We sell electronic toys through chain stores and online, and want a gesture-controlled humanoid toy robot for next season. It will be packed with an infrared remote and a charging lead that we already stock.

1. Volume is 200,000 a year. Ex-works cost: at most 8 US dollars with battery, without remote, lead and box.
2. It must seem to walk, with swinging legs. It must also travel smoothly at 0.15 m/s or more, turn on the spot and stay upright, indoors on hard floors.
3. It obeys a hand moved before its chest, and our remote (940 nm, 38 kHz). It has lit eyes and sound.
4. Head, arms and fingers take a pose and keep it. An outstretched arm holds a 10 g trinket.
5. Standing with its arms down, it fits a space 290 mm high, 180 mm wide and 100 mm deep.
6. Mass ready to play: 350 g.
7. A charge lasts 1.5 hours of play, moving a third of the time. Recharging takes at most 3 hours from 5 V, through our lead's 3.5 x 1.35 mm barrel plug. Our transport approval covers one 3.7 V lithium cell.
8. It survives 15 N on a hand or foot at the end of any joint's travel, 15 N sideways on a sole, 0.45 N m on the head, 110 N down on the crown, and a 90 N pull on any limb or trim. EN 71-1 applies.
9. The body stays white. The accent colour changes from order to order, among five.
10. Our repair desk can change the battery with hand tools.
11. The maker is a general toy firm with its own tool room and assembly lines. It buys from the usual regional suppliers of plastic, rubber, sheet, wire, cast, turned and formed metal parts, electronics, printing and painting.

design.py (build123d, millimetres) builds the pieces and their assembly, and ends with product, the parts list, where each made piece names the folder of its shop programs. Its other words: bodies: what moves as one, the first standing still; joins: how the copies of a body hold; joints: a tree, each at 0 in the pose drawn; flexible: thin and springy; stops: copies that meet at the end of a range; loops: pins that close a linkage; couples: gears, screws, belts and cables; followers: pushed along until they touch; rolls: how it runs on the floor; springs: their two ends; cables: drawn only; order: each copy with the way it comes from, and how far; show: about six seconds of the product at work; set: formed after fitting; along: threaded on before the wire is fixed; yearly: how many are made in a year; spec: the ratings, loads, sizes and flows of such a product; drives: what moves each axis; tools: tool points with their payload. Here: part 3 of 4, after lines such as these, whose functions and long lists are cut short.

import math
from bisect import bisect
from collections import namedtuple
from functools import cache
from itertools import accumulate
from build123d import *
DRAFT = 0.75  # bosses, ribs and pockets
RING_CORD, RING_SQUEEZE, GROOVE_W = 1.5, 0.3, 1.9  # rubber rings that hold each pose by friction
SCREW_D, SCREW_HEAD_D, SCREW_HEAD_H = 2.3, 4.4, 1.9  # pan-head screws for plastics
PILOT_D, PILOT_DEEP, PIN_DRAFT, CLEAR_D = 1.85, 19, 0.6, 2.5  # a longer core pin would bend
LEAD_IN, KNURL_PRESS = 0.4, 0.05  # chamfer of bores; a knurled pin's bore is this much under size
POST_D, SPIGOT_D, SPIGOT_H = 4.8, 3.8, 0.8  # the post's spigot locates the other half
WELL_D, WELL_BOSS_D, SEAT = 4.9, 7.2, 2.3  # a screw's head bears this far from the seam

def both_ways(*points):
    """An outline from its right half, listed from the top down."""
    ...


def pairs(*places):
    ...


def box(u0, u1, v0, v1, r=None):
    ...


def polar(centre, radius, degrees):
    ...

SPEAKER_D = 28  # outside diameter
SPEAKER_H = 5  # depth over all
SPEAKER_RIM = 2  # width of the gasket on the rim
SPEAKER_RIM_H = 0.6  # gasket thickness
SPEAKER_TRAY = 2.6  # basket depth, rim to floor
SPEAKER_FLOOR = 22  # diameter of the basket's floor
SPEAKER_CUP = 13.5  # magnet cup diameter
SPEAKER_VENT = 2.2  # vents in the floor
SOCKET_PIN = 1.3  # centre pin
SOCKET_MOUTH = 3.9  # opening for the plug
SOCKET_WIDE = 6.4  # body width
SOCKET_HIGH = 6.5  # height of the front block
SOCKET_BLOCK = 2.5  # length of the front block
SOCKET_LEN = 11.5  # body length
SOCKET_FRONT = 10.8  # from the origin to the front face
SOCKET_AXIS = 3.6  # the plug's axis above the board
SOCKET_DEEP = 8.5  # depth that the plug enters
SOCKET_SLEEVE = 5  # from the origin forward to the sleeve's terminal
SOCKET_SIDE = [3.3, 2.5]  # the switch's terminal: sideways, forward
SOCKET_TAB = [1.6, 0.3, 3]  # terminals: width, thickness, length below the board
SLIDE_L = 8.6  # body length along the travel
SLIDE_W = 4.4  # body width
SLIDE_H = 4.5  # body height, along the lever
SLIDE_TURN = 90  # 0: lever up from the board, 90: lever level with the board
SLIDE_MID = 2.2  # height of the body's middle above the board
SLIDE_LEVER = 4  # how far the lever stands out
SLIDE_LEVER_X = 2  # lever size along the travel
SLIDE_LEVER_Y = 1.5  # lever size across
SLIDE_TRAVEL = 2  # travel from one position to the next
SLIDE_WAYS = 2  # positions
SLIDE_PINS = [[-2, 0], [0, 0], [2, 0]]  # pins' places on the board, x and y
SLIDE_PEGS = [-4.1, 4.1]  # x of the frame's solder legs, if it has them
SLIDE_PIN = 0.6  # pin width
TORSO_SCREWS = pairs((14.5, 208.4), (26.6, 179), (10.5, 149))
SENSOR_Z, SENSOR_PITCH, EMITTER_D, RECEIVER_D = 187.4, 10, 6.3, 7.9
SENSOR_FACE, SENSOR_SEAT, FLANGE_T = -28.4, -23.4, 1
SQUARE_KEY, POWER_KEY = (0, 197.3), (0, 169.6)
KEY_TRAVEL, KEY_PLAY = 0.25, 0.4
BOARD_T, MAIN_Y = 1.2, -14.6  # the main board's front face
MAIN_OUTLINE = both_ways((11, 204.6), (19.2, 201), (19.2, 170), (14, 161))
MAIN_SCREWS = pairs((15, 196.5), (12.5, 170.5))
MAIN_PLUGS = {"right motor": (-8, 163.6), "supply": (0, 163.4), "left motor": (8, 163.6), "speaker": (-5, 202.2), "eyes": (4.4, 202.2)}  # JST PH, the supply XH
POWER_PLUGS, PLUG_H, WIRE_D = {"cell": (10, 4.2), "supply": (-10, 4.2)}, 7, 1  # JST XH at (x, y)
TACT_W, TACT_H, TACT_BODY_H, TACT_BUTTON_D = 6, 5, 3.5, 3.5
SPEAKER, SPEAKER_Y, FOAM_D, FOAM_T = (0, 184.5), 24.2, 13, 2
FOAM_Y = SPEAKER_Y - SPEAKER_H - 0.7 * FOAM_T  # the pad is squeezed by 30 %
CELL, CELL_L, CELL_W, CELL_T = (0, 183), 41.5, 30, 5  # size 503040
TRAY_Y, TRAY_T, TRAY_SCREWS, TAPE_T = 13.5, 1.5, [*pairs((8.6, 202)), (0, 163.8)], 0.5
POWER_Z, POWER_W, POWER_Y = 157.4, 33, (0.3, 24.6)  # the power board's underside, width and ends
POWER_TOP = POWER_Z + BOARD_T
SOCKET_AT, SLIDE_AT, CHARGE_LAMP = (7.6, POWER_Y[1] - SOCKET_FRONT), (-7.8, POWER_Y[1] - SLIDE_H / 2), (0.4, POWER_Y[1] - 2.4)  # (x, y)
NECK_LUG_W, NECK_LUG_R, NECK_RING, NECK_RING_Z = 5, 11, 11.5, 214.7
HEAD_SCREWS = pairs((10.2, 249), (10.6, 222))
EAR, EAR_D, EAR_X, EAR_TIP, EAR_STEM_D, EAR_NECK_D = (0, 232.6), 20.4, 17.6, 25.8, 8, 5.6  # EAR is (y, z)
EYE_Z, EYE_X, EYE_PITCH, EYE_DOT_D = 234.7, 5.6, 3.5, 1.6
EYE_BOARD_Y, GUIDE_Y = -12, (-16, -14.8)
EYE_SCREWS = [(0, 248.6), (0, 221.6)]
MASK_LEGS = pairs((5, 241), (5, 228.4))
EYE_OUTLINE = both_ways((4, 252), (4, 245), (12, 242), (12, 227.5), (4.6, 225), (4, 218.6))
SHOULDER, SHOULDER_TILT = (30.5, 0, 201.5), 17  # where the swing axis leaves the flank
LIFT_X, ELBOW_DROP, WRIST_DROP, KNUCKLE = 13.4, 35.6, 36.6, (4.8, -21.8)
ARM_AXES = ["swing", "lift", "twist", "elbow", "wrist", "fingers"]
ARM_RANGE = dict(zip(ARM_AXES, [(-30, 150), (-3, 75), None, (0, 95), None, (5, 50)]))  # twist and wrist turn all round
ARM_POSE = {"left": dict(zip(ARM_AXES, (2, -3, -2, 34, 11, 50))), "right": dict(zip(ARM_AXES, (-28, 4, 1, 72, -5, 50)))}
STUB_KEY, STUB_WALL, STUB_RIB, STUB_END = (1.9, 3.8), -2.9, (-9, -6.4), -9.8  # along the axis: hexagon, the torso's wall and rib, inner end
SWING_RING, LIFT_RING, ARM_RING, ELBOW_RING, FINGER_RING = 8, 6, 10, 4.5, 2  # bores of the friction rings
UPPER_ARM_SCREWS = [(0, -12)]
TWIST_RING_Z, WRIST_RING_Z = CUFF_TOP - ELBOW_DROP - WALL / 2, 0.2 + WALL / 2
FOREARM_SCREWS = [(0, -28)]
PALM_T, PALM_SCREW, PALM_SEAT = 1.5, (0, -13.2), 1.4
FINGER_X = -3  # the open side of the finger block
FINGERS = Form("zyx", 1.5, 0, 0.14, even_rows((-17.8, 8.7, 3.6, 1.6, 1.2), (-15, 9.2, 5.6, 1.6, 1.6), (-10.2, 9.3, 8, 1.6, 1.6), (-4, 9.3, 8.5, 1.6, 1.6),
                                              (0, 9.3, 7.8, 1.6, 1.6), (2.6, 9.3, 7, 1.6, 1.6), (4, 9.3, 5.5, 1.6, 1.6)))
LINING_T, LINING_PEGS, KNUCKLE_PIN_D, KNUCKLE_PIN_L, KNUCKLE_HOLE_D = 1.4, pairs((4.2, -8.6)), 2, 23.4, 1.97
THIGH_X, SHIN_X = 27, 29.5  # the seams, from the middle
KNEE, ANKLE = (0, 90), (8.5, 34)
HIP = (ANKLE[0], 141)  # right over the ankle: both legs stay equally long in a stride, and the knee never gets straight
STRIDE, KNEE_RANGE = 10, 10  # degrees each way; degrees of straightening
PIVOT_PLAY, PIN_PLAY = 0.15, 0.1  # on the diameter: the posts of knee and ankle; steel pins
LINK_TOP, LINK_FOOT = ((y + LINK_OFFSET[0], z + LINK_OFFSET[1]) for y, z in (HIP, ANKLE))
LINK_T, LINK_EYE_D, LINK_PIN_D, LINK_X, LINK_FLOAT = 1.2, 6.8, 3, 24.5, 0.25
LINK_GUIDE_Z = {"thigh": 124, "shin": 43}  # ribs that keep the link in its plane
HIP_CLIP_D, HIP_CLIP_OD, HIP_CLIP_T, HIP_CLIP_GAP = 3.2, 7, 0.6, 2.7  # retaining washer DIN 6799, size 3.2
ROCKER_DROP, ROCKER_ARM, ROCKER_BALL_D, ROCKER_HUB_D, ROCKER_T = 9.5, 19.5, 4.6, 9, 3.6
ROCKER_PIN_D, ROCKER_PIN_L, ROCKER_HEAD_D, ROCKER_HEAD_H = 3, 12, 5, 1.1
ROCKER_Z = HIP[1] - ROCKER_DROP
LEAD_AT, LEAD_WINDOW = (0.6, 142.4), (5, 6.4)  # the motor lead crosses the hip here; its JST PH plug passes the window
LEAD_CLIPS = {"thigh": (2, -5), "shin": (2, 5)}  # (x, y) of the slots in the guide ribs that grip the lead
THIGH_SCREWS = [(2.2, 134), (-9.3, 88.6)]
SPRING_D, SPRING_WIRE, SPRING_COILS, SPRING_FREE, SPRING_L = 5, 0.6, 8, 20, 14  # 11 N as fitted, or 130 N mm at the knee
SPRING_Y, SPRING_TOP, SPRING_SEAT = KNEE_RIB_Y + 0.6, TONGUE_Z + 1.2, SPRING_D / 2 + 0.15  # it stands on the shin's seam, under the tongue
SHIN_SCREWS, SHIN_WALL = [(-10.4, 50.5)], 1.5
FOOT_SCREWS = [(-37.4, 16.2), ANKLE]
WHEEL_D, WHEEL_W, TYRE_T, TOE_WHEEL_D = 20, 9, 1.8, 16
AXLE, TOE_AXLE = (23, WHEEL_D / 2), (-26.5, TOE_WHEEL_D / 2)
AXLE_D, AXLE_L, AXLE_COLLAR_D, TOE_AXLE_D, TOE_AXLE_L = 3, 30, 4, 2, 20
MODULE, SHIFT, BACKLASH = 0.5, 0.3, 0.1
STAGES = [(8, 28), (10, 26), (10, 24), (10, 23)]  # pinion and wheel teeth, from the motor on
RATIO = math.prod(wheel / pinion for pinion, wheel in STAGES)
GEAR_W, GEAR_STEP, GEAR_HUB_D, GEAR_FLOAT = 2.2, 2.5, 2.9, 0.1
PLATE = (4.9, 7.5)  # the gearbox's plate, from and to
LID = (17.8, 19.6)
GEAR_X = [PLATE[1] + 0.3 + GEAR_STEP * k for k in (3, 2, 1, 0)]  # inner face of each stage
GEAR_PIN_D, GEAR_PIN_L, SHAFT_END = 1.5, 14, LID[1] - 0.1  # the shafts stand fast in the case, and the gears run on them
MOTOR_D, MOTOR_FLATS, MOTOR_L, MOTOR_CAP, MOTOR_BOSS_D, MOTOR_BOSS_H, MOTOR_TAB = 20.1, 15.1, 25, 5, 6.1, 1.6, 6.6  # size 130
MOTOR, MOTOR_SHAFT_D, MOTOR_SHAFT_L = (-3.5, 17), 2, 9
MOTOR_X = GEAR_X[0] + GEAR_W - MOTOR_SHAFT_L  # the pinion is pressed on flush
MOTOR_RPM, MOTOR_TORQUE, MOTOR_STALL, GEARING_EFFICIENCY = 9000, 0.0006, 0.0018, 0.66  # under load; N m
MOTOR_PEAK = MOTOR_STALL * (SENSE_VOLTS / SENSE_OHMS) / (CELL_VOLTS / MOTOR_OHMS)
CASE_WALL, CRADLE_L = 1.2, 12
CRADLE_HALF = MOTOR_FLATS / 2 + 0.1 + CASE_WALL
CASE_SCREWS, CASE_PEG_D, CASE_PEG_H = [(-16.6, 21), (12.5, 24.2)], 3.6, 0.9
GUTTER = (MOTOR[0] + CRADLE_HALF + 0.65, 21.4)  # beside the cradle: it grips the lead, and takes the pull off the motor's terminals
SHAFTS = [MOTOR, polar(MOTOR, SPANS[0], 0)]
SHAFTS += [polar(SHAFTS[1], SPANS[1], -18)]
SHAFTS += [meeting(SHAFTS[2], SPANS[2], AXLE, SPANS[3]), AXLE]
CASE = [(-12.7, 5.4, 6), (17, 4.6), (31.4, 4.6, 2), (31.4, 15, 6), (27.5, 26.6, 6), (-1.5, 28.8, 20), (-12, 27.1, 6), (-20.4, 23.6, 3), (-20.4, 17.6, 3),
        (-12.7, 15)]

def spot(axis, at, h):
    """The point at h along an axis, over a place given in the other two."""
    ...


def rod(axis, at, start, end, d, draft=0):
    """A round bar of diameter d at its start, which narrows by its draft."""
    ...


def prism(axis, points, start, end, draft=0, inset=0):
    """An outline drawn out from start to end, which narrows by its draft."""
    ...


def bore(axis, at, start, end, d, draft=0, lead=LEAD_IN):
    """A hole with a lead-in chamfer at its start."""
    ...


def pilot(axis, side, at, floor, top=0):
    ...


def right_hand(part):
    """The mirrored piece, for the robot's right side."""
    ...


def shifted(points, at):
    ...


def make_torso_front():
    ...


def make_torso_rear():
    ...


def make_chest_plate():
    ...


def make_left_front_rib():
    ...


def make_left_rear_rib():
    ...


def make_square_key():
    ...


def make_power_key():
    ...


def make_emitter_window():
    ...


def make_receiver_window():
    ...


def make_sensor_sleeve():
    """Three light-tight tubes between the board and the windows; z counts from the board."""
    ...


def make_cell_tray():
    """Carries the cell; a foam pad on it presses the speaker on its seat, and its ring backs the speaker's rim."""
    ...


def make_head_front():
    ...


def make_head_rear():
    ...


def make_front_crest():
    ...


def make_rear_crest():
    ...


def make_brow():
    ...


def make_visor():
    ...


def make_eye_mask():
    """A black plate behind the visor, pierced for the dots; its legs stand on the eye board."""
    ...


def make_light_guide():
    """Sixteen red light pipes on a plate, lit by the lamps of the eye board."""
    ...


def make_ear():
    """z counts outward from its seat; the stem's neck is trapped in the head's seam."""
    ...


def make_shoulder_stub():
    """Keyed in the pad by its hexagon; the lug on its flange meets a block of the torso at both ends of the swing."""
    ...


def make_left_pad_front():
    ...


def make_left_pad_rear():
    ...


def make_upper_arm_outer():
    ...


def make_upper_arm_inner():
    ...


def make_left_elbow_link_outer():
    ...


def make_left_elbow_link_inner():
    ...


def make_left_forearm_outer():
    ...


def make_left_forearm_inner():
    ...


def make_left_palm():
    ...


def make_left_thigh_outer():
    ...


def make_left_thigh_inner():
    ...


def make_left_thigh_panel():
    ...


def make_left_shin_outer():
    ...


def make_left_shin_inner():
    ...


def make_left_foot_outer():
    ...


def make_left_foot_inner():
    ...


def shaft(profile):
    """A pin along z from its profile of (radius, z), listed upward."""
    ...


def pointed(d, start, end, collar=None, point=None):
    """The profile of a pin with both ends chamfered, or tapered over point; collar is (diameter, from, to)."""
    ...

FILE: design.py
def rocker_pin_profile():
    """z counts from the head's bearing face."""
    rim = ROCKER_HEAD_D / 2
    return [(rim - 0.3, -ROCKER_HEAD_H), (rim, 0.3 - ROCKER_HEAD_H), (rim, 0), (ROCKER_PIN_D / 2, 0), *pointed(ROCKER_PIN_D, 0, ROCKER_PIN_L)[2:]]


def make_rocker_pin():
    """The rocker's pivot, knurled where it sits in the hip block."""
    return shaft(rocker_pin_profile())


# ---------------------------------------------------------------- gears, gearbox and wheels
def toothed(teeth, shift):
    """The outline of an involute spur gear, 20 degrees, with a tooth on +x."""
    pitch, angle = MODULE * teeth / 2, math.radians(20)
    base, tip, root = pitch * math.cos(angle), pitch + MODULE * (0.92 + shift), pitch - MODULE * (1.25 - shift)
    half = (MODULE * (math.pi / 2 + 2 * shift * math.tan(angle)) - BACKLASH / 2) / (2 * pitch) + math.tan(angle) - angle
    flank = lambda r: math.degrees(half - math.tan(a := math.acos(min(base / r, 1))) + a)
    start = max(base, root)
    edges = []
    for k in range(teeth):
        at = lambda r, s, n=k: polar((0, 0), r, 360 * n / teeth + s * flank(r))
        for s in (-1, 1):
            edges.append(Edge.make_three_point_arc(at(start, s), at(0.55 * start + 0.45 * tip, s), at(tip, s)))
            if root < base:
                edges.append(Edge.make_line(at(root, s), at(base, s)))
        edges += [Edge.make_line(at(tip, -1), at(tip, 1)), Edge.make_line(at(root, 1), at(root, -1, k + 1))]
    return Face(Wire(edges))


def hub_top(stage):
    return GEAR_W + (GEAR_STEP if stage else 0) + 0.2


def gear(stage):
    """A stage's wheel, from z = 0 up, with the next stage's pinion under it. A hub keeps it clear of the wheel above."""
    last, top = stage + 1 == len(STAGES), hub_top(stage)
    with BuildPart() as wheel:
        extrude(toothed(STAGES[stage][1], -SHIFT), GEAR_W, dir=(0, 0, 1))
        if last:
            add(bore("z", (0, 0), 0, GEAR_W, AXLE_D - KNURL_PRESS, lead=0.3), mode=Mode.SUBTRACT)
        else:
            extrude(toothed(STAGES[stage + 1][0], SHIFT), GEAR_STEP, dir=(0, 0, -1))
            add(rod("z", (0, 0), GEAR_W, top, GEAR_HUB_D))
            add(bore("z", (0, 0), -GEAR_STEP, top, GEAR_PIN_D + PIN_PLAY, lead=0.3), mode=Mode.SUBTRACT)
    return wheel.part


def make_motor_pinion():
    with BuildPart() as pinion:
        extrude(toothed(STAGES[0][0], SHIFT), GEAR_W, dir=(0, 0, 1))
        add(bore("z", (0, 0), 0, GEAR_W, MOTOR_SHAFT_D - KNURL_PRESS, lead=0.2), mode=Mode.SUBTRACT)
    return pinion.part


def make_first_gear():
    return gear(0)


def make_second_gear():
    return gear(1)


def make_third_gear():
    return gear(2)


def make_axle_gear():
    return gear(3)


def motor_can(start, end, grown=0, draft=0):
    """The can's section along x: round, with flats toward toe and heel."""
    flat = MOTOR_FLATS / 2 + grown
    return rod("x", MOTOR, start, end, MOTOR_D + 2 * grown, draft) & prism("x", box(MOTOR[0] - flat, MOTOR[0] + flat, 0, 40), start, end, draft)


def motor_band(start, end, grown=0):
    """The strip of the gearbox that lies over the motor."""
    return prism("x", box(MOTOR[0] - CRADLE_HALF - grown, MOTOR[0] + CRADLE_HALF + grown, 0, 40), start, end)


def over_deck():
    """Where the lid's rim steps over the motor's deck."""
    return motor_band(PLATE[1], MOTOR_X + MOTOR_BOSS_H + 0.05, 0.5)


@cache
def make_left_gearbox_case():
    """One plate sets all centre distances: the gear shafts and the motor's front boss are pressed into it. The can lies in a cradle behind."""
    mouth, deck, (y, z) = MOTOR_X - CRADLE_L, MOTOR_X + MOTOR_BOSS_H, GUTTER
    shoulders = [x - GEAR_STEP - GEAR_FLOAT for x in GEAR_X[:3]]
    with BuildPart() as case:
        add(prism("x", CASE, *PLATE))
        add(prism("x", CASE, PLATE[1], deck) & motor_band(PLATE[1], deck))
        add(motor_band(PLATE[0], MOTOR_X, -CASE_WALL), mode=Mode.SUBTRACT)
        add(motor_can(MOTOR_X, mouth, 0.1 + CASE_WALL, PIN_DRAFT))
        add(prism("x", box(y - 1.6, y + 1.6, z - 2.3, z + 1.8), PLATE[0], mouth, PIN_DRAFT))
        add(prism("x", box(y - 0.65, y + 0.5, z - WIRE_D - 0.1, z + 3), PLATE[0], mouth, -PIN_DRAFT), mode=Mode.SUBTRACT)
        add([rod("x", p, PLATE[0] + 1, x, 4.2, DRAFT) for p, x in zip(SHAFTS[1:4], shoulders)])
        add(rod("x", AXLE, WHEEL_W / 2 + GEAR_FLOAT, GEAR_X[3] - GEAR_FLOAT, AXLE_COLLAR_D + 2.4))  # wheel and gear run against its ends
        add(motor_can(MOTOR_X, mouth, 0.05, -PIN_DRAFT), mode=Mode.SUBTRACT)
        add(bore("x", MOTOR, MOTOR_X, deck, MOTOR_BOSS_D - 0.03, lead=0.3), mode=Mode.SUBTRACT)
        add([bore("x", p, x, SHAFT_END - GEAR_PIN_L, GEAR_PIN_D - KNURL_PRESS, lead=0.3) for p, x in zip(SHAFTS[1:4], shoulders)], mode=Mode.SUBTRACT)
        add(bore("x", AXLE, GEAR_X[3] - GEAR_FLOAT, 0, AXLE_COLLAR_D + PIN_PLAY, lead=0.3), mode=Mode.SUBTRACT)
        add([rod("x", p, *PLATE, CLEAR_D) for p in CASE_SCREWS], mode=Mode.SUBTRACT)
        add([rod("x", p, PLATE[1] - SPIGOT_H - 0.1, PLATE[1], SPIGOT_D + 0.1) for p in CASE_SCREWS], mode=Mode.SUBTRACT)
    return case.part


@cache
def make_left_gearbox_lid():
    """Covers the gears and steadies their shafts, which show in its funnelled holes as it goes on."""
    (toe_y, toe_z), (top_y, top_z) = CASE_SCREWS
    with BuildPart() as room:
        add(prism("x", CASE, PLATE[1], LID[0], PIN_DRAFT, 1))
        add([rod("x", p, PLATE[1], LID[0], POST_D - 0.4, -DRAFT) for p in CASE_SCREWS], mode=Mode.SUBTRACT)
        add([prism("x", tie, PLATE[1], LID[0], -DRAFT)
             for tie in (box(toe_y - 5, toe_y + 1, toe_z - 6, toe_z + 6), box(top_y - 1.9, top_y + 1.9, top_z, top_z + 5))], mode=Mode.SUBTRACT)
        add(rod("x", SHAFTS[3], LID[0] - GEAR_STEP, LID[0], 4, -DRAFT), mode=Mode.SUBTRACT)  # reaches down to the third gear's hub
    with BuildPart() as lid:
        add(prism("x", CASE, PLATE[1], LID[1], PIN_DRAFT))
        add(room.part, mode=Mode.SUBTRACT)
        add(over_deck(), mode=Mode.SUBTRACT)
        add(rod("x", AXLE, PLATE[1], GEAR_X[2], 13.4, DRAFT), mode=Mode.SUBTRACT)  # the axle gear dips through the rim
        add([rod("x", p, PLATE[1], PLATE[1] - SPIGOT_H, SPIGOT_D) for p in CASE_SCREWS])
        add([pilot("x", 1, p, LID[1] - CASE_PEG_H - 1.5, PLATE[1] - SPIGOT_H) for p in CASE_SCREWS], mode=Mode.SUBTRACT)
        add([rod("x", p, LID[1] - CASE_PEG_H - 0.1, LID[1], CASE_PEG_D + 0.1) for p in CASE_SCREWS], mode=Mode.SUBTRACT)
        add([bore("x", p, x, LID[1], GEAR_PIN_D + 0.05) for p, x in zip(SHAFTS[1:4], (LID[0], LID[0], LID[0] - GEAR_STEP))], mode=Mode.SUBTRACT)
        add(bore("x", AXLE, *LID, AXLE_D + PIN_PLAY), mode=Mode.SUBTRACT)
    return lid.part


def wheel(d, hole):
    """Rim, web and hub."""
    half, r = WHEEL_W / 2, hole / 2
    with BuildPart() as disc:
        with BuildSketch(Plane.XZ):
            Polygon((r, 0), (d / 2, 0), (d / 2 - 0.06, half - 0.4), (d / 2 - 0.4, half), (d / 2 - 1.4, half), (d / 2 - 1.5, 0.8), (r + 1.5, 0.8),
                    (r + 1.4, half), (r + 0.3, half), (r, half - 0.3), align=None)
            mirror(about=Plane.XZ)
        revolve(axis=Axis.Z)
    return disc.part


def make_drive_wheel():
    return wheel(WHEEL_D - 2 * TYRE_T, AXLE_D - KNURL_PRESS)


def make_toe_wheel():
    return wheel(TOE_WHEEL_D, TOE_AXLE_D + 0.2)


def make_tyre():
    with BuildPart() as tyre:
        Cylinder(WHEEL_D / 2, WHEEL_W - 0.6)
        fillet(tyre.edges().filter_by(GeomType.CIRCLE), 0.7)
        Hole(WHEEL_D / 2 - TYRE_T - 0.3)  # stretched over the rim
    return tyre.part


def pin(d, length):
    return shaft(pointed(d, 0, length))


def make_gear_shaft():
    """Knurled at the end that stands in the case."""
    return pin(GEAR_PIN_D, GEAR_PIN_L)


def make_knuckle_pin():
    """Knurled at the end that goes in last."""
    return pin(KNUCKLE_PIN_D, KNUCKLE_PIN_L)


def drive_axle_profile():
    """z counts outward from the foot's seam."""
    return pointed(AXLE_D, SHAFT_END - AXLE_L, SHAFT_END, (AXLE_COLLAR_D, WHEEL_W / 2, GEAR_X[3]))


def make_drive_axle():
    """Its collar runs in the case and stops wheel and gear, which are pressed on knurls; its ends run in the lid and in the foot."""
    return shaft(drive_axle_profile())


# ---------------------------------------------------------------- boards
def board(outline, holes, slots=()):
    with BuildPart() as laminate:
        with BuildSketch():
            Polygon(*outline, align=None)
            for at, d in holes:
                with Locations(at):
                    Circle(d / 2, mode=Mode.SUBTRACT)
            for at, turn in slots:
                with Locations(at):
                    SlotOverall(2, 0.8, rotation=turn, mode=Mode.SUBTRACT)
        extrude(amount=BOARD_T, dir=(0, 0, 1))
    return laminate.part


def board_plan(name):
    """Outline and plain holes of a board, about its own origin."""
    if name == "power":
        return box(-POWER_W / 2, POWER_W / 2, *POWER_Y), []
    outline, screws, pegs, z = {"main": (MAIN_OUTLINE, MAIN_SCREWS, pairs((SENSOR_PITCH / 2 + 0.4, SENSOR_Z)), SENSOR_Z),
                                "eye": (EYE_OUTLINE, EYE_SCREWS, MASK_LEGS, EYE_Z)}[name]
    return shifted(outline, (0, -z)), [(p, CLEAR_D) for p in shifted(screws, (0, -z))] + [(p, 1.4) for p in shifted(pegs, (0, -z))]


def make_main_board():
    return board(*board_plan("main"))


def make_eye_board():
    return board(*board_plan("eye"))


def make_power_board():
    """With the holes for the legs of switch and socket."""
    (x, y), (side, ahead) = SOCKET_AT, SOCKET_SIDE
    holes = [(p, 0.9) for p in shifted(SLIDE_PINS, SLIDE_AT)] + [((SLIDE_AT[0] + peg, SLIDE_AT[1]), 1.5) for peg in SLIDE_PEGS]
    return board(board_plan("power")[0], holes, [((x, y), 0), ((x, y + SOCKET_SLEEVE), 0), ((x - side, y + ahead), 90)])


def make_speaker_pad():
    with BuildPart() as pad:
        Cylinder(FOAM_D / 2, FOAM_T, align=(Align.CENTER, Align.CENTER, Align.MIN))
    return pad.part


def make_cell_tape():
    with BuildPart() as tape:
        Box(30, 20, TAPE_T, align=(Align.CENTER, Align.CENTER, Align.MIN))
    return tape.part


# ---------------------------------------------------------------- bought parts
UP, DOWN = (Align.CENTER, Align.CENTER, Align.MIN), (Align.CENTER, Align.CENTER, Align.MAX)


def tapping_screw(length):
    with BuildPart() as screw:
        with BuildSketch(Plane.XZ):
            Polygon((0, SCREW_HEAD_H), (1.45, SCREW_HEAD_H), (SCREW_HEAD_D / 2, 1.1), (SCREW_HEAD_D / 2, 0), (SCREW_D / 2, 0), (SCREW_D / 2, 1.84 - length),
                    (0.25, -length), (0, -length), align=None)
        revolve(axis=Axis.Z)
        with Locations((0, 0, SCREW_HEAD_H)):
            Box(2.4, 0.5, 2, mode=Mode.SUBTRACT)
            Box(0.5, 2.4, 2, mode=Mode.SUBTRACT)
    return screw.part


def o_ring(size, cord=RING_CORD):
    with BuildPart() as ring:
        Torus((size + cord) / 2, cord / 2)
    return ring.part


def make_motor():
    """Shaft along +z from the can's face, flats toward y."""
    with BuildPart() as motor:
        for shrink, top, length in ((0, 0, MOTOR_L - MOTOR_CAP), (1, MOTOR_CAP - MOTOR_L, MOTOR_CAP)):
            with BuildSketch(Plane.XY.offset(top)):
                Circle((MOTOR_D - shrink) / 2)
                Rectangle(MOTOR_D + 1, MOTOR_FLATS - shrink, mode=Mode.INTERSECT)
            extrude(amount=-length)
        fillet(motor.faces().sort_by(Axis.Z)[-1].edges(), 0.9)
        Cylinder(MOTOR_BOSS_D / 2, MOTOR_BOSS_H, align=UP)
        Cylinder(MOTOR_SHAFT_D / 2 + 0.02, 2 * MOTOR_BOSS_H + 2, mode=Mode.SUBTRACT)
        with Locations((0, 0, -MOTOR_L)):
            Cylinder(MOTOR_BOSS_D / 2, 1.5, align=DOWN)
        with Locations(*[(s * MOTOR_TAB, 0, -MOTOR_L) for s in (1, -1)]):
            Box(0.4, 2, 3, align=DOWN)
    return motor.part


def make_motor_shaft():
    return shaft(pointed(MOTOR_SHAFT_D, -2.5, MOTOR_SHAFT_L))


def make_hip_clip():
    """Retaining washer DIN 6799, open toward -y."""
    with BuildPart() as clip:
        Cylinder(HIP_CLIP_OD / 2, HIP_CLIP_T, align=UP)
        Cylinder(HIP_CLIP_D / 2, HIP_CLIP_T, align=UP, mode=Mode.SUBTRACT)
        add(prism("z", both_ways((HIP_CLIP_GAP / 2, 0), (HIP_CLIP_GAP / 2, -1.6), (1.2 + HIP_CLIP_OD / 8, -HIP_CLIP_OD / 2)), 0, HIP_CLIP_T), mode=Mode.SUBTRACT)
    return clip.part


def make_cell():
    with BuildPart() as cell:
        with Locations((-2.25, 0, CELL_T / 2)):
            Box(CELL_L - 4.5, CELL_W, CELL_T)
        fillet(cell.edges().filter_by(Axis.X), 0.3 * CELL_T)
        with Locations((CELL_L / 2 - 2.25, 0, CELL_T / 2)):
            Box(4.5, CELL_W - 1.5, 3.6)  # protection board
    return cell.part


def make_tact_switch():
    with BuildPart() as body:
        Box(TACT_W, TACT_W, TACT_BODY_H, align=UP)
        with Locations((0, -2.25, 0), (0, 2.25, 0)):
            Box(9, 0.7, 0.3, align=UP)
        with Locations((0, 0, TACT_BODY_H)):
            Cylinder(TACT_BUTTON_D / 2 + 0.1, 2 * (0.8 + KEY_TRAVEL), mode=Mode.SUBTRACT)
    return body.part


def make_tact_plunger():
    with BuildPart() as plunger:
        with Locations((0, 0, TACT_H)):
            Cylinder(TACT_BUTTON_D / 2, TACT_H - TACT_BODY_H + 0.8, align=DOWN)
        chamfer(plunger.faces().sort_by(Axis.Z)[-1].edges(), 0.15)
    return plunger.part


def make_speaker_basket():
    a, b, g = SPEAKER_D / 2 - SPEAKER_RIM - 0.8, SPEAKER_FLOOR / 2, -SPEAKER_RIM_H
    with BuildPart() as basket:
        with BuildSketch(Plane.XZ):  # 0.5 mm sheet, pressed to a tray with a flat rim
            with BuildLine():
                Polyline((0, -SPEAKER_TRAY), (b, -SPEAKER_TRAY), (a, g), (SPEAKER_D / 2, g), (SPEAKER_D / 2, g - 0.5), (a + 0.5, g - 0.5),
                         (b + 0.4, -SPEAKER_TRAY - 0.5), (0, -SPEAKER_TRAY - 0.5), close=True)
            make_face()
        revolve(axis=Axis.Z)
        with PolarLocations((SPEAKER_CUP + SPEAKER_FLOOR) / 4, 6):
            Cylinder(SPEAKER_VENT / 2, 100, mode=Mode.SUBTRACT)
        with Locations((0, 0, -SPEAKER_H)):
            Cylinder(SPEAKER_CUP / 2, SPEAKER_H - SPEAKER_TRAY, align=(Align.CENTER, Align.CENTER, Align.MIN))  # the magnet in its cup
        fillet(basket.edges().group_by(Axis.Z)[0], 0.5)
    return basket.part


def make_speaker_cone():
    a, g, c = SPEAKER_D / 2 - SPEAKER_RIM, -SPEAKER_RIM_H, SPEAKER_CUP * 0.36
    roll, low = 0.07 * SPEAKER_D, -SPEAKER_TRAY + 0.6
    with BuildPart() as cone:
        with BuildSketch(Plane.XZ):  # rim, roll, cone and dome: one curve drawn twice, 0.25 mm apart
            with BuildLine():
                for up in (0, 0.25):
                    Line((a - 0.02, g + up), (a - 0.8, g + up))
                    ThreePointArc((a - 0.8, g + up), (a - 0.8 - roll / 2, g + up + 0.1 * roll), (a - 0.8 - roll, g + up))
                    Line((a - 0.8 - roll, g + up), (c, low + up))
                    ThreePointArc((c, low + up), (c / 2, low + up + 0.19 * c), (0, low + up + 0.25 * c))
                Line((a - 0.02, g), (a - 0.02, g + 0.25))
                Line((0, low + 0.25 * c), (0, low + 0.25 * c + 0.25))
            make_face()
        revolve(axis=Axis.Z)
    return cone.part


def make_speaker_gasket():
    with BuildPart() as gasket:
        Cylinder(SPEAKER_D / 2, SPEAKER_RIM_H, align=(Align.CENTER, Align.CENTER, Align.MAX))
        Cylinder(SPEAKER_D / 2 - SPEAKER_RIM, SPEAKER_RIM_H, align=(Align.CENTER, Align.CENTER, Align.MAX), mode=Mode.SUBTRACT)
    return gasket.part


def make_speaker_terminals():
    wide = (SPEAKER_FLOOR - SPEAKER_CUP) / 2 - 0.6
    with BuildPart() as terminals:
        with Locations((0, -(SPEAKER_FLOOR + SPEAKER_CUP) / 4, -SPEAKER_TRAY - 0.5)):
            Box(SPEAKER_CUP * 0.38, wide, 0.6, align=(Align.CENTER, Align.CENTER, Align.MAX))
        with Locations((-SPEAKER_CUP * 0.1, -(SPEAKER_FLOOR + SPEAKER_CUP) / 4, -SPEAKER_TRAY - 1.1),
                       (SPEAKER_CUP * 0.1, -(SPEAKER_FLOOR + SPEAKER_CUP) / 4, -SPEAKER_TRAY - 1.1)):
            Cylinder(min(wide, SPEAKER_CUP * 0.2) * 0.4, 0.2, align=(Align.CENTER, Align.CENTER, Align.MAX))  # solder
    return terminals.part

def make_socket_body():
    back = SOCKET_LEN - SOCKET_FRONT
    with BuildPart() as body:
        with Locations((0, SOCKET_BLOCK / 2 - SOCKET_FRONT, SOCKET_HIGH / 2)):
            Box(SOCKET_WIDE, SOCKET_BLOCK, SOCKET_HIGH)
        with Locations((0, back, SOCKET_AXIS / 2)):
            Box(SOCKET_WIDE, SOCKET_LEN - 1, SOCKET_AXIS, align=(Align.CENTER, Align.MAX, Align.CENTER))
        with Locations(Location((0, back, SOCKET_AXIS), (90, 0, 0))):
            Cylinder(0.9 * (SOCKET_HIGH - SOCKET_AXIS), SOCKET_LEN - 1, align=(Align.CENTER, Align.CENTER, Align.MIN))  # round back
        with Locations(Location((0, -SOCKET_FRONT, SOCKET_AXIS), (90, 0, 0))):
            Cylinder(SOCKET_MOUTH / 2, SOCKET_DEEP, align=(Align.CENTER, Align.CENTER, Align.MAX), mode=Mode.SUBTRACT)
        side, ahead = SOCKET_SIDE
        with Locations((side, -ahead, 0)):
            Box(2 * SOCKET_TAB[1], SOCKET_TAB[0], 2 * SOCKET_TAB[2], mode=Mode.SUBTRACT)  # room for the switch's terminal
    return body.part


def make_socket_metal():
    wide, thick, long = SOCKET_TAB
    side, ahead = SOCKET_SIDE
    with BuildPart() as metal:
        with Locations(Location((0, SOCKET_DEEP - SOCKET_FRONT, SOCKET_AXIS), (90, 0, 0))):
            Cylinder(SOCKET_PIN / 2, SOCKET_DEEP - 1, align=(Align.CENTER, Align.CENTER, Align.MIN))
            fillet(metal.edges().group_by(Axis.Y)[0], 0.3 * SOCKET_PIN)
        with Locations((0, 0, -long / 2), (0, -SOCKET_SLEEVE, -long / 2)):
            Box(wide, thick, long)
        with Locations((side, -ahead, 0)):
            Box(thick, wide, 2 * long)
    return metal.part


def make_slide_body():
    run = SLIDE_TRAVEL * (SLIDE_WAYS - 1)
    with BuildPart() as body:
        with Locations(Location((0, 0, SLIDE_MID), (SLIDE_TURN, 0, 0))):
            Box(SLIDE_L - 0.4, SLIDE_W - 0.4, SLIDE_H)  # base
            with Locations((0, 0, 0.4)):
                Box(SLIDE_L, SLIDE_W, SLIDE_H - 0.8)  # steel frame folded round it
            with Locations((0, 0, SLIDE_H / 2)):
                Box(SLIDE_LEVER_X + run + 0.2, SLIDE_LEVER_Y + 0.2, 2, mode=Mode.SUBTRACT)
        with Locations(*[(x, y, -1.2) for x, y in SLIDE_PINS]):
            Box(SLIDE_PIN, 0.4, 4)
        for x in SLIDE_PEGS:
            with Locations((x, 0, -1)):
                Box(0.3, 1.1, 4)
    return body.part


def make_slide_lever():
    with BuildPart() as lever:  # drawn at the -x end of its travel
        with Locations(Location((-SLIDE_TRAVEL * (SLIDE_WAYS - 1) / 2, 0, SLIDE_MID), (SLIDE_TURN, 0, 0))):
            with Locations((0, 0, SLIDE_H / 2 - 0.95)):
                Box(SLIDE_LEVER_X, SLIDE_LEVER_Y, SLIDE_LEVER + 0.95, align=(Align.CENTER, Align.CENTER, Align.MIN))
    return lever.part


# ---------------------------------------------------------------- the right side
def make_right_front_rib():
    return right_hand(make_left_front_rib())


def make_right_rear_rib():
    return right_hand(make_left_rear_rib())


def make_right_pad_front():
    return right_hand(make_left_pad_front())


def make_right_pad_rear():
    return right_hand(make_left_pad_rear())


def make_right_elbow_link_outer():
    return right_hand(make_left_elbow_link_outer())


def make_right_elbow_link_inner():
    return right_hand(make_left_elbow_link_inner())


def make_right_forearm_outer():
    return right_hand(make_left_forearm_outer())


def make_right_forearm_inner():
    return right_hand(make_left_forearm_inner())


def make_right_palm():
    return right_hand(make_left_palm())


def make_right_thigh_outer():
    return right_hand(make_left_thigh_outer())


def make_right_thigh_inner():
    return right_hand(make_left_thigh_inner())


def make_right_thigh_panel():
    return right_hand(make_left_thigh_panel())


def make_right_shin_outer():
    return right_hand(make_left_shin_outer())


def make_right_shin_inner():
    return right_hand(make_left_shin_inner())


def make_right_foot_outer():
    return right_hand(make_left_foot_outer())


def make_right_foot_inner():
    return right_hand(make_left_foot_inner())


def make_right_gearbox_case():
    return right_hand(make_left_gearbox_case())


def make_right_gearbox_lid():
    return right_hand(make_left_gearbox_lid())


# ---------------------------------------------------------------- where the pieces go
SIDES = {"left": 1, "right": -1}
AXES = {"x": Vector(1, 0, 0), "y": Vector(0, 1, 0), "z": Vector(0, 0, 1)}


def facing(axis, at, h, way):
    """A piece over a place, with its own z along an axis (way 1) or against it (way -1)."""
    return Location(Plane(spot(axis, at, h), x_dir=AXES["y" if axis == "x" else "x"], z_dir=AXES[axis] * way))


def arm_places(name):
    s, pose = SIDES[name], ARM_POSE[name]
    shoulder = Pos(s * SHOULDER[0], *SHOULDER[1:]) * Rot(0, -s * SHOULDER_TILT, 0)
    pad = shoulder * Rot(-pose["swing"], 0, 0)
    upper = pad * Pos(s * LIFT_X, 0, 0) * Rot(0, -s * pose["lift"], 0)
    link = upper * Pos(0, 0, -ELBOW_DROP) * Rot(0, 0, -s * pose["twist"])
    fore = link * Rot(-pose["elbow"], 0, 0)
    hand = fore * Pos(0, 0, -WRIST_DROP) * Rot(0, 0, -s * pose["wrist"])
    fingers = hand * Pos(s * KNUCKLE[0], 0, KNUCKLE[1]) * Rot(0, s * pose["fingers"], 0)
    stub = pad * Rot(sum(ARM_RANGE["swing"]) / 2, 0, 0) * Rot(0, 90 - 90 * s, 0)
    return dict(pad=pad, upper=upper, link=link, fore=fore, hand=hand, fingers=fingers, stub=stub)


ARM = {name: arm_places(name) for name in SIDES}
THIGHS = {name: Pos(s * THIGH_X, 0, 0) for name, s in SIDES.items()}
SHINS = {name: Pos(s * SHIN_X, 0, 0) for name, s in SIDES.items()}


def on_arms(link, place=Location()):
    """Pieces that both arms share are turned about for the right one."""
    return [ARM[name][link] * Rot(0, 0, 90 - 90 * s) * place for name, s in SIDES.items()]


def in_feet(at, x, turn=0):
    return [facing("x", at, s * (SHIN_X + x), s) * Rot(0, 0, s * turn) for s in SIDES.values()]


def gear_turns():
    """How far each shaft is turned for the teeth to mesh."""
    turns = [0]
    for (pinion, wheel), a, b in zip(STAGES, SHAFTS, SHAFTS[1:]):
        line = math.degrees(math.atan2(b[1] - a[1], b[0] - a[0]))
        turns.append(line + 180 - (180 - (line - turns[-1]) * pinion) / wheel)
    return turns


GEARS = [in_feet(at, x, turn) for at, x, turn in zip(SHAFTS, GEAR_X[:1] + GEAR_X, gear_turns())]
LONG = {"torso": [facing("y", p, SEAT, 1) for p in TORSO_SCREWS], "head": [facing("y", p, SEAT, 1) for p in HEAD_SCREWS],
        "tray": [facing("y", p, TRAY_Y, -1) for p in TRAY_SCREWS]}
SHORT = {
    "main board": [facing("y", p, MAIN_Y + BOARD_T, 1) for p in MAIN_SCREWS],
    "eye board": [facing("y", p, EYE_BOARD_Y + BOARD_T, 1) for p in EYE_SCREWS],
}
for name, s in SIDES.items():
    inner = lambda link, places: [link * facing("x", p, -s * SEAT, -s) for p in places]
    LONG |= {
        f"{name} thigh": inner(THIGHS[name], THIGH_SCREWS),
        f"{name} shin": inner(SHINS[name], [KNEE, *SHIN_SCREWS]),
        f"{name} foot": inner(SHINS[name], FOOT_SCREWS),
        f"{name} gearbox": [SHINS[name] * facing("x", p, s * PLATE[0], -s) for p in CASE_SCREWS],
        f"{name} pad": [ARM[name]["pad"] * facing("y", (s * LIFT_X, 0), SEAT, 1)],
        f"{name} upper arm": inner(ARM[name]["upper"], UPPER_ARM_SCREWS),
        f"{name} forearm": inner(ARM[name]["fore"], [(0, 0), *FOREARM_SCREWS]),
        f"{name} hand": [ARM[name]["hand"] * facing("x", PALM_SCREW, s * PALM_SEAT, -s)],
    }
SOCKET_PLACE, SLIDE_PLACE = (Pos(*at, POWER_TOP) * Rot(0, 0, 180) for at in (SOCKET_AT, SLIDE_AT))
SPEAKER_PLACE = facing("y", SPEAKER, SPEAKER_Y, 1)
TACTS = [facing("y", at, MAIN_Y, -1) for at in (SQUARE_KEY, POWER_KEY)]


def copies(piece, places):
    return [place * piece for place in places]


# ---------------------------------------------------------------- lists for the product
WHITE, GREEN, BLACK = "#f1f0f4 plastic", "#35c43a plastic", "black plastic"
POM = "acetal (POM)"


def made(material, finish, *names):
    return {name: {"folder": name.lower().replace(" ", "_"), "material": material, "finish": finish} for name in names}


def handed(*names):
    return [f"{side} {name}" for side in ("Left", "Right") for name in names]


def screws(where):
    for kind, groups in (("Long screw", LONG), ("Short screw", SHORT)):
        places = [group for group, locations in groups.items() for _ in locations]
        if where in groups:
            return [f"{kind}-{k}" for k, group in enumerate(places, 1) if group == where]


def point(place, *p):
    return [round(v, 3) for v in (place * Pos(*p)).position]


def way(place, *v):
    return [round(c, 5) for c in (place * Pos(*v)).position - place.position]


def hinge(name, on, moves, at, axis, limits=None, **more):
    return {"name": name, "type": "hinge", "on": on, "moves": moves, "at": at, "axis": axis, **({"range": limits} if limits else {}), **more}


def put(names, source=None, travel=30):
    return {"put": [names] if isinstance(names, str) else names, **({"from": source, "travel": travel} if source else {})}


def arm(name):
    """Bodies, joints, joins and order of assembly of one arm."""
    s, n, side, at = SIDES[name], 1 if name == "left" else 2, name.capitalize(), ARM[name]
    own, shared = (lambda piece: f"{side} {piece}-1"), (lambda piece: f"{piece}-{n}")
    finger_rings = [shared("Finger ring"), f"Finger ring-{n + 2}"]
    bodies = {
        f"{name} shoulder": [own("pad front"), own("pad rear"), shared("Shoulder stub"), shared("Shoulder ring"), *screws(f"{name} pad")],
        f"{name} upper arm": [shared("Upper arm outer"), shared("Upper arm inner"), shared("Lift ring"), shared("Twist ring"), *screws(f"{name} upper arm")],
        f"{name} elbow link": [own("elbow link outer"), own("elbow link inner"), shared("Elbow ring")],
        f"{name} forearm": [own("forearm outer"), own("forearm inner"), *screws(f"{name} forearm")],
        f"{name} hand": [shared("Hand back"), own("palm"), shared("Knuckle pin"), shared("Wrist ring"), *screws(f"{name} hand")],
        f"{name} fingers": [shared("Fingers"), shared("Finger lining"), *finger_rings],
    }
    axes = [("pad", (-1, 0, 0)), ("upper", (0, -s, 0)), ("link", (0, 0, -s)), ("fore", (-1, 0, 0)), ("hand", (0, 0, -s)), ("fingers", (0, s, 0))]
    grips = [[shared("Shoulder ring"), "Torso rear-1"], [shared("Lift ring"), own("pad front")], [shared("Twist ring"), own("elbow link outer")],
             [shared("Elbow ring"), own("forearm outer")], [shared("Wrist ring"), own("forearm outer")], [finger_rings[0], shared("Hand back")]]
    chain = ["torso", *bodies]
    ends = {axis: [end - ARM_POSE[name][axis] for end in limits or ()] for axis, limits in ARM_RANGE.items()}
    joints = [hinge(f"{name} {axis}", on, moves, point(at[link], 0, 0, 0), way(at[link], *v), ends[axis], holds_by=grip)
              for axis, on, moves, (link, v), grip in zip(ARM_AXES, chain, chain[1:], axes, grips)]
    joins = [[own("elbow link outer"), own("elbow link inner"), "glue"], [shared("Knuckle pin"), shared("Hand back"), "press"],
             [shared("Finger lining"), shared("Fingers"), "glue"]]
    out, inward = (lambda link: way(at[link], s, 0, 0)), (lambda link: way(at[link], -s, 0, 0))
    for joint in (joints[0], joints[2], joints[4]):
        joint["after"] = {f"{name} lift": 45}  # clear of head and thigh
    joints[2]["after"][f"{name} elbow"] = ends["elbow"][0]
    meeting_pieces = {"swing": [shared("Shoulder stub"), "Torso rear-1"], "lift": [shared("Upper arm inner"), own("pad front")],
                      "elbow": [own("forearm outer"), own("elbow link outer")]}
    stops = [{"joint": f"{name} {axis}", "at": end, "between": pair} for axis, pair in meeting_pieces.items() for end in ends[axis]]
    stops[3]["between"] = [shared("Upper arm outer"), own("pad front")]
    order = [
        {"group": f"{name} fingers", "steps": [put(shared("Fingers")), put(shared("Finger lining"), inward("fingers")),
                                               *[put(ring, way(at["fingers"], 0, s * t, 0)) for ring, t in zip(finger_rings, (1, -1))]]},
        {"group": f"{name} hand", "steps": [put(shared("Hand back")), put(f"@{name} fingers", way(at["hand"], 0, 0, -1)),
                                            put(shared("Knuckle pin"), way(at["hand"], 0, -s, 0)), put(own("palm"), inward("hand")),
                                            put(screws(f"{name} hand"), inward("hand")), put(shared("Wrist ring"), way(at["hand"], 0, 0, 1))]},
        {"group": f"{name} shoulder stub", "steps": [put(shared("Shoulder stub")), put(shared("Shoulder ring"), inward("pad"))]},
        # The link goes on the forearm's post first; the ring follows over the post's nose, down to its shoulder in the link.
        {"group": f"{name} elbow", "steps": [put(own("forearm outer")), put(own("elbow link outer"), inward("link")), put(shared("Elbow ring"), inward("link"))]},
        {"group": f"{name} arm", "steps": [
            put(shared("Upper arm outer")), put(shared("Lift ring"), inward("upper")), put(shared("Upper arm inner"), inward("upper")),
            put(screws(f"{name} upper arm"), inward("upper")), put(shared("Twist ring"), way(at["upper"], 0, 0, -1)),
            put(f"@{name} elbow", out("link")), put(own("elbow link inner"), inward("link")),
            put(f"@{name} hand", inward("fore"), 45), put(own("forearm inner"), inward("fore")),
            put(screws(f"{name} forearm"), inward("fore")),
            put(own("pad front"), way(at["pad"], 0, -1, 0)), put(f"@{name} shoulder stub", way(at["pad"], 0, 1, 0)),
            put(own("pad rear"), way(at["pad"], 0, 1, 0)), put(screws(f"{name} pad"), way(at["pad"], 0, 1, 0))]},
    ]
    tools = [{"on": shared("Fingers"), "at": point(at["fingers"], s * FINGER_X, 0, FINGERS.rows[0][0]), "payload_kg": 0.01}]
    return dict(bodies=bodies, joints=joints, joins=joins, order=order, stops=stops, tools=tools)


def leg(name):
    """The same for one leg, with its linkage and its drive."""
    s, n, side = SIDES[name], 1 if name == "left" else 2, name.capitalize()
    own, shared = (lambda piece: f"{side} {piece}-1"), (lambda piece: f"{piece}-{n}")
    across, out, inward = [1, 0, 0], [s, 0, 0], [-s, 0, 0]
    gears = [shared(piece) for piece in ("Motor pinion", "First gear", "Second gear", "Third gear", "Axle gear")]
    shafts = [f"Gear shaft-{n + 2 * k}" for k in range(3)]
    turning = [f"{name} {part}" for part in ("rotor", "first gear", "second gear", "third gear", "wheel")]
    bodies = {
        f"{name} thigh": [own("thigh outer"), own("thigh inner"), own("thigh panel"), shared("Hip shaft"), shared("Hip ring"), shared("Hip clip"),
                          *screws(f"{name} thigh")],
        f"{name} shin": [own("shin outer"), own("shin inner"), shared("Knee spring"), *screws(f"{name} shin")],
        f"{name} foot": [own("foot outer"), own("foot inner"), own("gearbox case"), own("gearbox lid"), shared("Motor"), *shafts, shared("Link pin"),
                         shared("Toe axle"), *screws(f"{name} foot"), *screws(f"{name} gearbox")],
        f"{name} link": [shared("Leg link")],
        f"{name} toe wheel": [shared("Toe wheel")],
        **{body: [wheel] for body, wheel in zip(turning, gears)},
    }
    bodies[f"{name} rotor"] += [shared("Motor shaft")]
    bodies[f"{name} wheel"] += [shared("Drive axle"), shared("Drive wheel"), shared("Tyre")]
    joints = [
        # The two geared wheels on the floor move and hold the hips; a greased ring in each damps the body's sway
        hinge(f"{name} hip", "torso", f"{name} thigh", [s * THIGH_X, *HIP], across, [-STRIDE, STRIDE], holds_by="load"),
        hinge(f"{name} knee", f"{name} thigh", f"{name} shin", [s * SHIN_X, *KNEE], across, [-KNEE_RANGE, 0]),
        hinge(f"{name} ankle", f"{name} shin", f"{name} foot", [s * SHIN_X, *ANKLE], across, [-STRIDE, STRIDE]),
        hinge(f"{name} link", "torso", f"{name} link", [s * LINK_X, *LINK_TOP], across),
        hinge(f"{name} toe wheel", f"{name} foot", f"{name} toe wheel", [s * SHIN_X, *TOE_AXLE], across),
        *[hinge(body, f"{name} foot", body, [s * SHIN_X, *at], across) for body, at in zip(turning, SHAFTS)],
    ]
    loops = [{"between": [f"{name} link", f"{name} foot"], "at": [s * LINK_X, *LINK_FOOT], "axis": across},
             {"between": [f"{name} thigh", "rocker"], "type": "slot", "at": [s * ROCKER_ARM, HIP[0], ROCKER_Z], "axis": [0, 0, 1],
              "along": [s * ROCKER_DROP, 0, ROCKER_ARM]}]  # the way that the rocker's ball takes in the thigh's slot
    followers = [{"joint": f"{name} knee", "between": [own("shin outer"), own("thigh outer")], "toward": 1}]  # spring and weight keep the knee on its stop
    springs = [{"copy": shared("Knee spring"), "from": [f"{name} shin", [s * SHIN_X, SPRING_Y, SPRING_TOP - SPRING_L]],
                "to": [f"{name} thigh", [s * SHIN_X, SPRING_Y, SPRING_TOP]]}]
    stops = [{"joint": f"{name} hip", "at": end, "between": ["Link rod-1", own("thigh inner")]} for end in (-STRIDE, STRIDE)]
    stops += [{"joint": f"{name} knee", "at": end, "between": [own("shin outer"), own("thigh outer")]} for end in (-KNEE_RANGE, 0)]
    couples = [{"follows": turning[k], "drive": turning[k + 1], "ratio": -wheel / pinion, "between": gears[k:k + 2]}
               for k, (pinion, wheel) in reversed(list(enumerate(STAGES)))]
    drives = [{"joint": f"{name} wheel", "by": [shared("Motor"), shared("Motor shaft")], "rated": round(MOTOR_TORQUE * RATIO * GEARING_EFFICIENCY, 3),
               "peak": round(MOTOR_PEAK * RATIO * GEARING_EFFICIENCY, 3), "speed": round(MOTOR_RPM * 6 / RATIO)}]
    pressed = [(gears[0], shared("Motor shaft")), (gears[4], shared("Drive axle")), (shared("Drive wheel"), shared("Drive axle")),
               (shared("Hip shaft"), own("thigh inner")), *[(piece, own("gearbox case")) for piece in (shared("Motor"), *shafts)]]
    joins = [*[[*pair, "press"] for pair in pressed], [own("thigh panel"), own("thigh outer"), "glue"]]
    joins.append([shared("Tyre"), shared("Drive wheel"), "press"])  # the tyre is stretched on
    order = [
        {"group": turning[0], "steps": [put([shared("Motor"), shared("Motor shaft")]), put(gears[0], out)]},
        {"group": f"{name} axle", "steps": [put(shared("Drive axle")), put(gears[4], out)]},
        {"group": f"{name} tyred wheel", "steps": [put(shared("Drive wheel")), put(shared("Tyre"), out)]},
        {"group": f"{name} gearbox", "steps": [
            put(own("gearbox case")), put(shafts, out), put(f"@{turning[0]}", inward), put(f"@{name} axle", out, 45), *[put(wheel, out) for wheel in gears[3:0:-1]],
            put(own("gearbox lid"), out), put(screws(f"{name} gearbox"), inward), put(f"@{name} tyred wheel", inward)]},
        # The hip's ring goes on with silicone grease; the rings of arms and neck stay dry.
        {"group": f"{name} hip", "steps": [put(own("thigh inner")), put(shared("Hip shaft"), out, 40), put(shared("Hip ring"), inward)]},
        # The leg is built up in its outer halves. The gearbox comes wired and tested; its lead is laid in the slots, and the plug goes through the hip's window.
        {"group": f"{name} leg", "steps": [
            put(own("foot outer")), put(own("shin outer"), inward, 50), put(f"@{name} gearbox", inward, 50), put(own("thigh outer"), inward, 40),
            put(shared("Knee spring"), inward), put([shared("Link pin"), shared("Toe axle")], inward, 50), put([shared("Leg link"), shared("Toe wheel")], inward),
            put(f"@{name} hip", inward), put(screws(f"{name} thigh"), inward), put(own("shin inner"), inward), put(screws(f"{name} shin"), inward),
            put(own("foot inner"), inward, 40), put(screws(f"{name} foot"), inward), put(own("thigh panel"), out)]},
    ]
    return dict(bodies=bodies, joints=joints, joins=joins, order=order, loops=loops, couples=couples, followers=followers, springs=springs, stops=stops,
                drives=drives)


LIMBS = [limb(name) for limb in (leg, arm) for name in SIDES]


def of_limbs(what):
    return [entry for limb in LIMBS for entry in limb.get(what, [])]


def wire(colour, *stations):
    """One 26 AWG wire through (body, point) stations."""
    points = [Vector(p) for _, p in stations]
    ways = [((b - p).normalized() if b != p else Vector()) + ((p - a).normalized() if a != p else Vector())
            for a, p, b in zip(points[:1] + points, points, points[1:] + points[-1:])]
    return {"d": WIRE_D, "finish": f"{colour} pvc",
            "through": [[body, [round(c, 2) for c in p], [round(c, 3) for c in v.normalized()]] for (body, _), p, v in zip(stations, points, ways)]}


def on(body, *points):
    return [(body, p) for p in points]


def from_main(plug, shift):
    """The first two stations of a wire that leaves a plug on the back of the main board."""
    (x, z), back = MAIN_PLUGS[plug], MAIN_Y + BOARD_T
    return on("torso", (x + shift, back + 1, z), (x + shift, back + PLUG_H, z))


def from_power(plug, shift):
    x, y = POWER_PLUGS[plug]
    return on("torso", (x + shift, y, POWER_TOP + 1), (x + shift, y, POWER_TOP + PLUG_H))


def twin(body, shift, axis, *points):
    """Stations of one wire of a pair that lies side by side along an axis."""
    return on(body, *[tuple(Vector(p) + AXES[axis] * shift * (WIRE_D / 2 + 0.05)) for p in points])


def u_turn(x, y, z, r, angles):
    """The turn of a service loop, which lies flat between the main board and the cell."""
    return [(u, y, v) for u, v in (polar((x, z), r, a) for a in angles)]


def motor_wire(name, pole):
    """A service loop, down the pelvis, across the hip, through the slots of thigh and shin and the gearbox's gutter, to a terminal."""
    s, tab, (y, z) = SIDES[name], SHIN_X + MOTOR_X - MOTOR_L - 2.6, GUTTER
    clip = lambda part, seam: [(seam + LEAD_CLIPS[part][0], LEAD_CLIPS[part][1], LINK_GUIDE_Z[part] + dz) for dz in (3, -3)]
    last = [(11.4, 3, 23), (tab, MOTOR[0], MOTOR[1] + MOTOR_TAB)] if pole < 0 else [(11.4, 4.6, 15.6), (tab, 1.4, 11.2), (tab, MOTOR[0], MOTOR[1] - MOTOR_TAB)]
    route = (twin("torso", pole, "x", (8.4, -2.6, 167.6)) + twin("torso", pole, "y", (13.4, -2.8, 177), *u_turn(9.4, -2.8, 190, 4.6, (0, 45, 90, 135, 180)))
             + twin("torso", -pole, "x", (4.6, -2.8, 172), (4.6, -2.4, 156), (5.2, -1, 147.6)) + twin("torso", pole, "z", (10.4, *LEAD_AT), (14.5, *LEAD_AT))
             + twin(f"{name} thigh", pole, "z", (19.6, *LEAD_AT), (24, *LEAD_AT))
             + twin(f"{name} thigh", pole, "x", (28.6, -1.8, 137.4), *clip("thigh", THIGH_X), (31.2, -5, 96), (31.2, -4.7, 87))
             + twin(f"{name} shin", pole, "x", (31.4, -3, 77), (33.5, 3, 60), *clip("shin", SHIN_X))
             + twin(f"{name} foot", pole, "x", (32.4, 4.2, 33), (32.6, y - 0.1, 26.4))
             + twin(f"{name} foot", -pole, "z", (28, y - 0.1, z), (24, y - 0.1, z), (16.6, y - 0.1, z)) + on(f"{name} foot", *last))
    return wire(POLES[pole * s], *from_main(f"{name} motor", s * pole), *[(body, (s * x, y, z)) for body, (x, y, z) in route])


def supply_wire(pole):
    loop = twin("torso", pole, "y", (-12.6, 3.6, 177), *u_turn(-8, 3.6, 190, 5, (180, 135, 90, 45, 0)))
    return wire(POLES[pole], *from_power("supply", 1.25 * pole), *loop, *twin("torso", pole, "x", (-1.2, 2.2, 174), (0, -0.6, 166.2)),
                *from_main("supply", 1.25 * pole)[::-1])


def speaker_wire(pole):
    loop = twin("torso", pole, "y", (1, 4.4, 189), *u_turn(5, 6, 176, 3.8, (180, 225, 270, 315, 360)), (8.4, 6, 194))
    return wire(POLES[pole], *from_main("speaker", pole), *twin("torso", pole, "x", (-2.6, -0.4, 199.6)), *loop,
                *twin("torso", pole, "x", (3, 8, 201.6), (0, 13, 202.6), (0, 17.6, 199)), *on("torso", (1.35 * pole, SPEAKER_Y - 3.9, SPEAKER[1] + 8.9)))


def cell_wire(colour, k):
    """Up the left flank, and in a half circle to the cell's protection board."""
    z, r = CELL[1] + 3.6 + 1.2 * k, 5
    loop = [(*polar((CELL_L / 2 + 2.5, CELL_Y - r), r, a), z) for a in (-90, -45, 0, 45, 90)]
    return wire(colour, *from_power("cell", -2.5 * k), *on("torso", (11.6 - 1.8 * k, 2.8, 175 + k), (16 - k, 0.8, 183.6 + k), *loop, (CELL_L / 2, CELL_Y, z)))


def eye_wire(colour, k):
    back = EYE_BOARD_Y + BOARD_T
    return wire(colour, *from_main("eyes", 2 * k), *on("torso", (2.6 + 1.4 * k, -1.4, 205.6), (1.1 * k, 0, 213)),
                *on("head", (1.1 * k, 1.6, 222), (1.5 * k, 2, 230.4), (2 * k, back + PLUG_H, EYE_Z), (2 * k, back + 1, EYE_Z)))


POLES = {1: "red", -1: "black"}
CELL_Y = TRAY_Y - TAPE_T - CELL_T / 2

# Rails: charge, 5 V 0.3 A, from the barrel socket through a 0.5 A resettable fuse and a diode to the TP4056 on the power board.
# Cell, 3.7 V, 3 A at most, from its protection board by its own lead to the power board; the third wire brings its thermistor to the charger.
# Switched cell, 1.4 A at most, through a 1.5 A resettable fuse and the PMN48XP that the slide switch works (drawn on), by the supply lead to
# the main board: the switch stops all but charging. Logic, 3 V, 60 mA, from the MCP1700 on the main board.
# Each motor: one bridge of the HR8833 on the main board, by its motor lead. The driver brakes, has its own dead time and shuts down when hot
# or shorted; it chops each motor at 0.51 A, so a stalled one takes 0.9 W. There are no holding brakes and no encoders.
# Speaker: PAM8302A, by the speaker lead. Eyes: two outputs of the ATtiny1616, by the eye lead.
# The keys, both infrared emitters and the receiver are on the main board, at pins of the ATtiny1616.
# Supply, speaker and motor leads have service loops: they are plugged in while the chest is held 70 mm off the back.
CABLES = [
    *[motor_wire(name, pole) for name in SIDES for pole in POLES],
    *[cell_wire(colour, k) for k, colour in ((1, "red"), (0, "black"), (-1, "white"))],
    *[supply_wire(pole) for pole in POLES],
    *[speaker_wire(pole) for pole in POLES],
    *[eye_wire(colour, k) for k, colour in ((-1, "yellow"), (0, "black"), (1, "blue"))],
]

if __name__ == "__main__":
    assembly = Compound(children=[
        Pos() * make_torso_front(),  # Torso front-1
        Pos() * make_torso_rear(),  # Torso rear-1
        Pos() * make_chest_plate(),  # Chest plate-1
        Pos() * make_left_front_rib(),  # Left front rib-1
        Pos() * make_right_front_rib(),  # Right front rib-1
        Pos() * make_left_rear_rib(),  # Left rear rib-1
        Pos() * make_right_rear_rib(),  # Right rear rib-1
        Pos(0, 0, SQUARE_KEY[1]) * make_square_key(),  # Square key-1
        Pos(0, 0, POWER_KEY[1]) * make_power_key(),  # Power key-1
        *copies(make_emitter_window(), [facing("y", (s * SENSOR_PITCH, SENSOR_Z), SENSOR_SEAT, -1) for s in (1, -1)]),  # Emitter window
        facing("y", (0, SENSOR_Z), SENSOR_SEAT, -1) * make_receiver_window(),  # Receiver window-1
        facing("y", (0, SENSOR_Z), MAIN_Y, -1) * make_sensor_sleeve(),  # Sensor sleeve-1
        facing("y", (0, SENSOR_Z), MAIN_Y + BOARD_T, -1) * make_main_board(),  # Main board-1
        *copies(make_tact_switch(), TACTS),  # Tactile switch
        *copies(make_tact_plunger(), TACTS),  # Tactile plunger
        SPEAKER_PLACE * make_speaker_basket(),  # Speaker basket-1
        SPEAKER_PLACE * make_speaker_cone(),  # Speaker cone-1
        SPEAKER_PLACE * make_speaker_gasket(),  # Speaker gasket-1
        SPEAKER_PLACE * make_speaker_terminals(),  # Speaker terminals-1
        facing("y", SPEAKER, FOAM_Y, 1) * make_speaker_pad(),  # Speaker pad-1
        Pos() * make_cell_tray(),  # Cell tray-1
        facing("y", CELL, TRAY_Y, -1) * make_cell_tape(),  # Cell tape-1
        facing("y", CELL, TRAY_Y - TAPE_T, -1) * make_cell(),  # Cell-1
        Pos(0, 0, POWER_Z) * make_power_board(),  # Power board-1
        SOCKET_PLACE * make_socket_body(),  # Charging socket-1
        SOCKET_PLACE * make_socket_metal(),  # Socket contacts-1
        SLIDE_PLACE * make_slide_body(),  # Slide switch-1
        SLIDE_PLACE * make_slide_lever(),  # Slide lever-1
        Pos(0, 0, NECK_RING_Z) * o_ring(NECK_RING),  # Neck ring-1
        Pos() * make_head_front(),  # Head front-1
        Pos() * make_head_rear(),  # Head rear-1
        Pos() * make_front_crest(),  # Front crest-1
        Pos() * make_rear_crest(),  # Rear crest-1
        Pos() * make_brow(),  # Brow-1
        Pos() * make_visor(),  # Visor-1
        Pos() * make_eye_mask(),  # Eye mask-1
        Pos() * make_light_guide(),  # Light guide-1
        facing("y", (0, EYE_Z), EYE_BOARD_Y + BOARD_T, -1) * make_eye_board(),  # Eye board-1
        *copies(make_ear(), [facing("x", EAR, s * EAR_X, s) for s in (1, -1)]),  # Ear
        *copies(make_shoulder_stub(), [arm["stub"] for arm in ARM.values()]),  # Shoulder stub
        *copies(o_ring(SWING_RING), [arm["stub"] * facing("x", (0, 0), sum(STUB_RIB) / 2, 1) for arm in ARM.values()]),  # Shoulder ring
        ARM["left"]["pad"] * make_left_pad_front(),  # Left pad front-1
        ARM["left"]["pad"] * make_left_pad_rear(),  # Left pad rear-1
        ARM["right"]["pad"] * make_right_pad_front(),  # Right pad front-1
        ARM["right"]["pad"] * make_right_pad_rear(),  # Right pad rear-1
        *copies(make_upper_arm_outer(), on_arms("upper")),  # Upper arm outer
        *copies(make_upper_arm_inner(), on_arms("upper")),  # Upper arm inner
        ARM["left"]["link"] * make_left_elbow_link_outer(),  # Left elbow link outer-1
        ARM["left"]["link"] * make_left_elbow_link_inner(),  # Left elbow link inner-1
        ARM["right"]["link"] * make_right_elbow_link_outer(),  # Right elbow link outer-1
        ARM["right"]["link"] * make_right_elbow_link_inner(),  # Right elbow link inner-1
        *copies(o_ring(LIFT_RING), on_arms("upper", facing("y", (0, 0), 0, 1))),  # Lift ring
        *copies(o_ring(ARM_RING), on_arms("upper", Pos(0, 0, TWIST_RING_Z))),  # Twist ring

        *copies(o_ring(ELBOW_RING), on_arms("link", facing("x", (0, 0), 1, 1))),  # Elbow ring
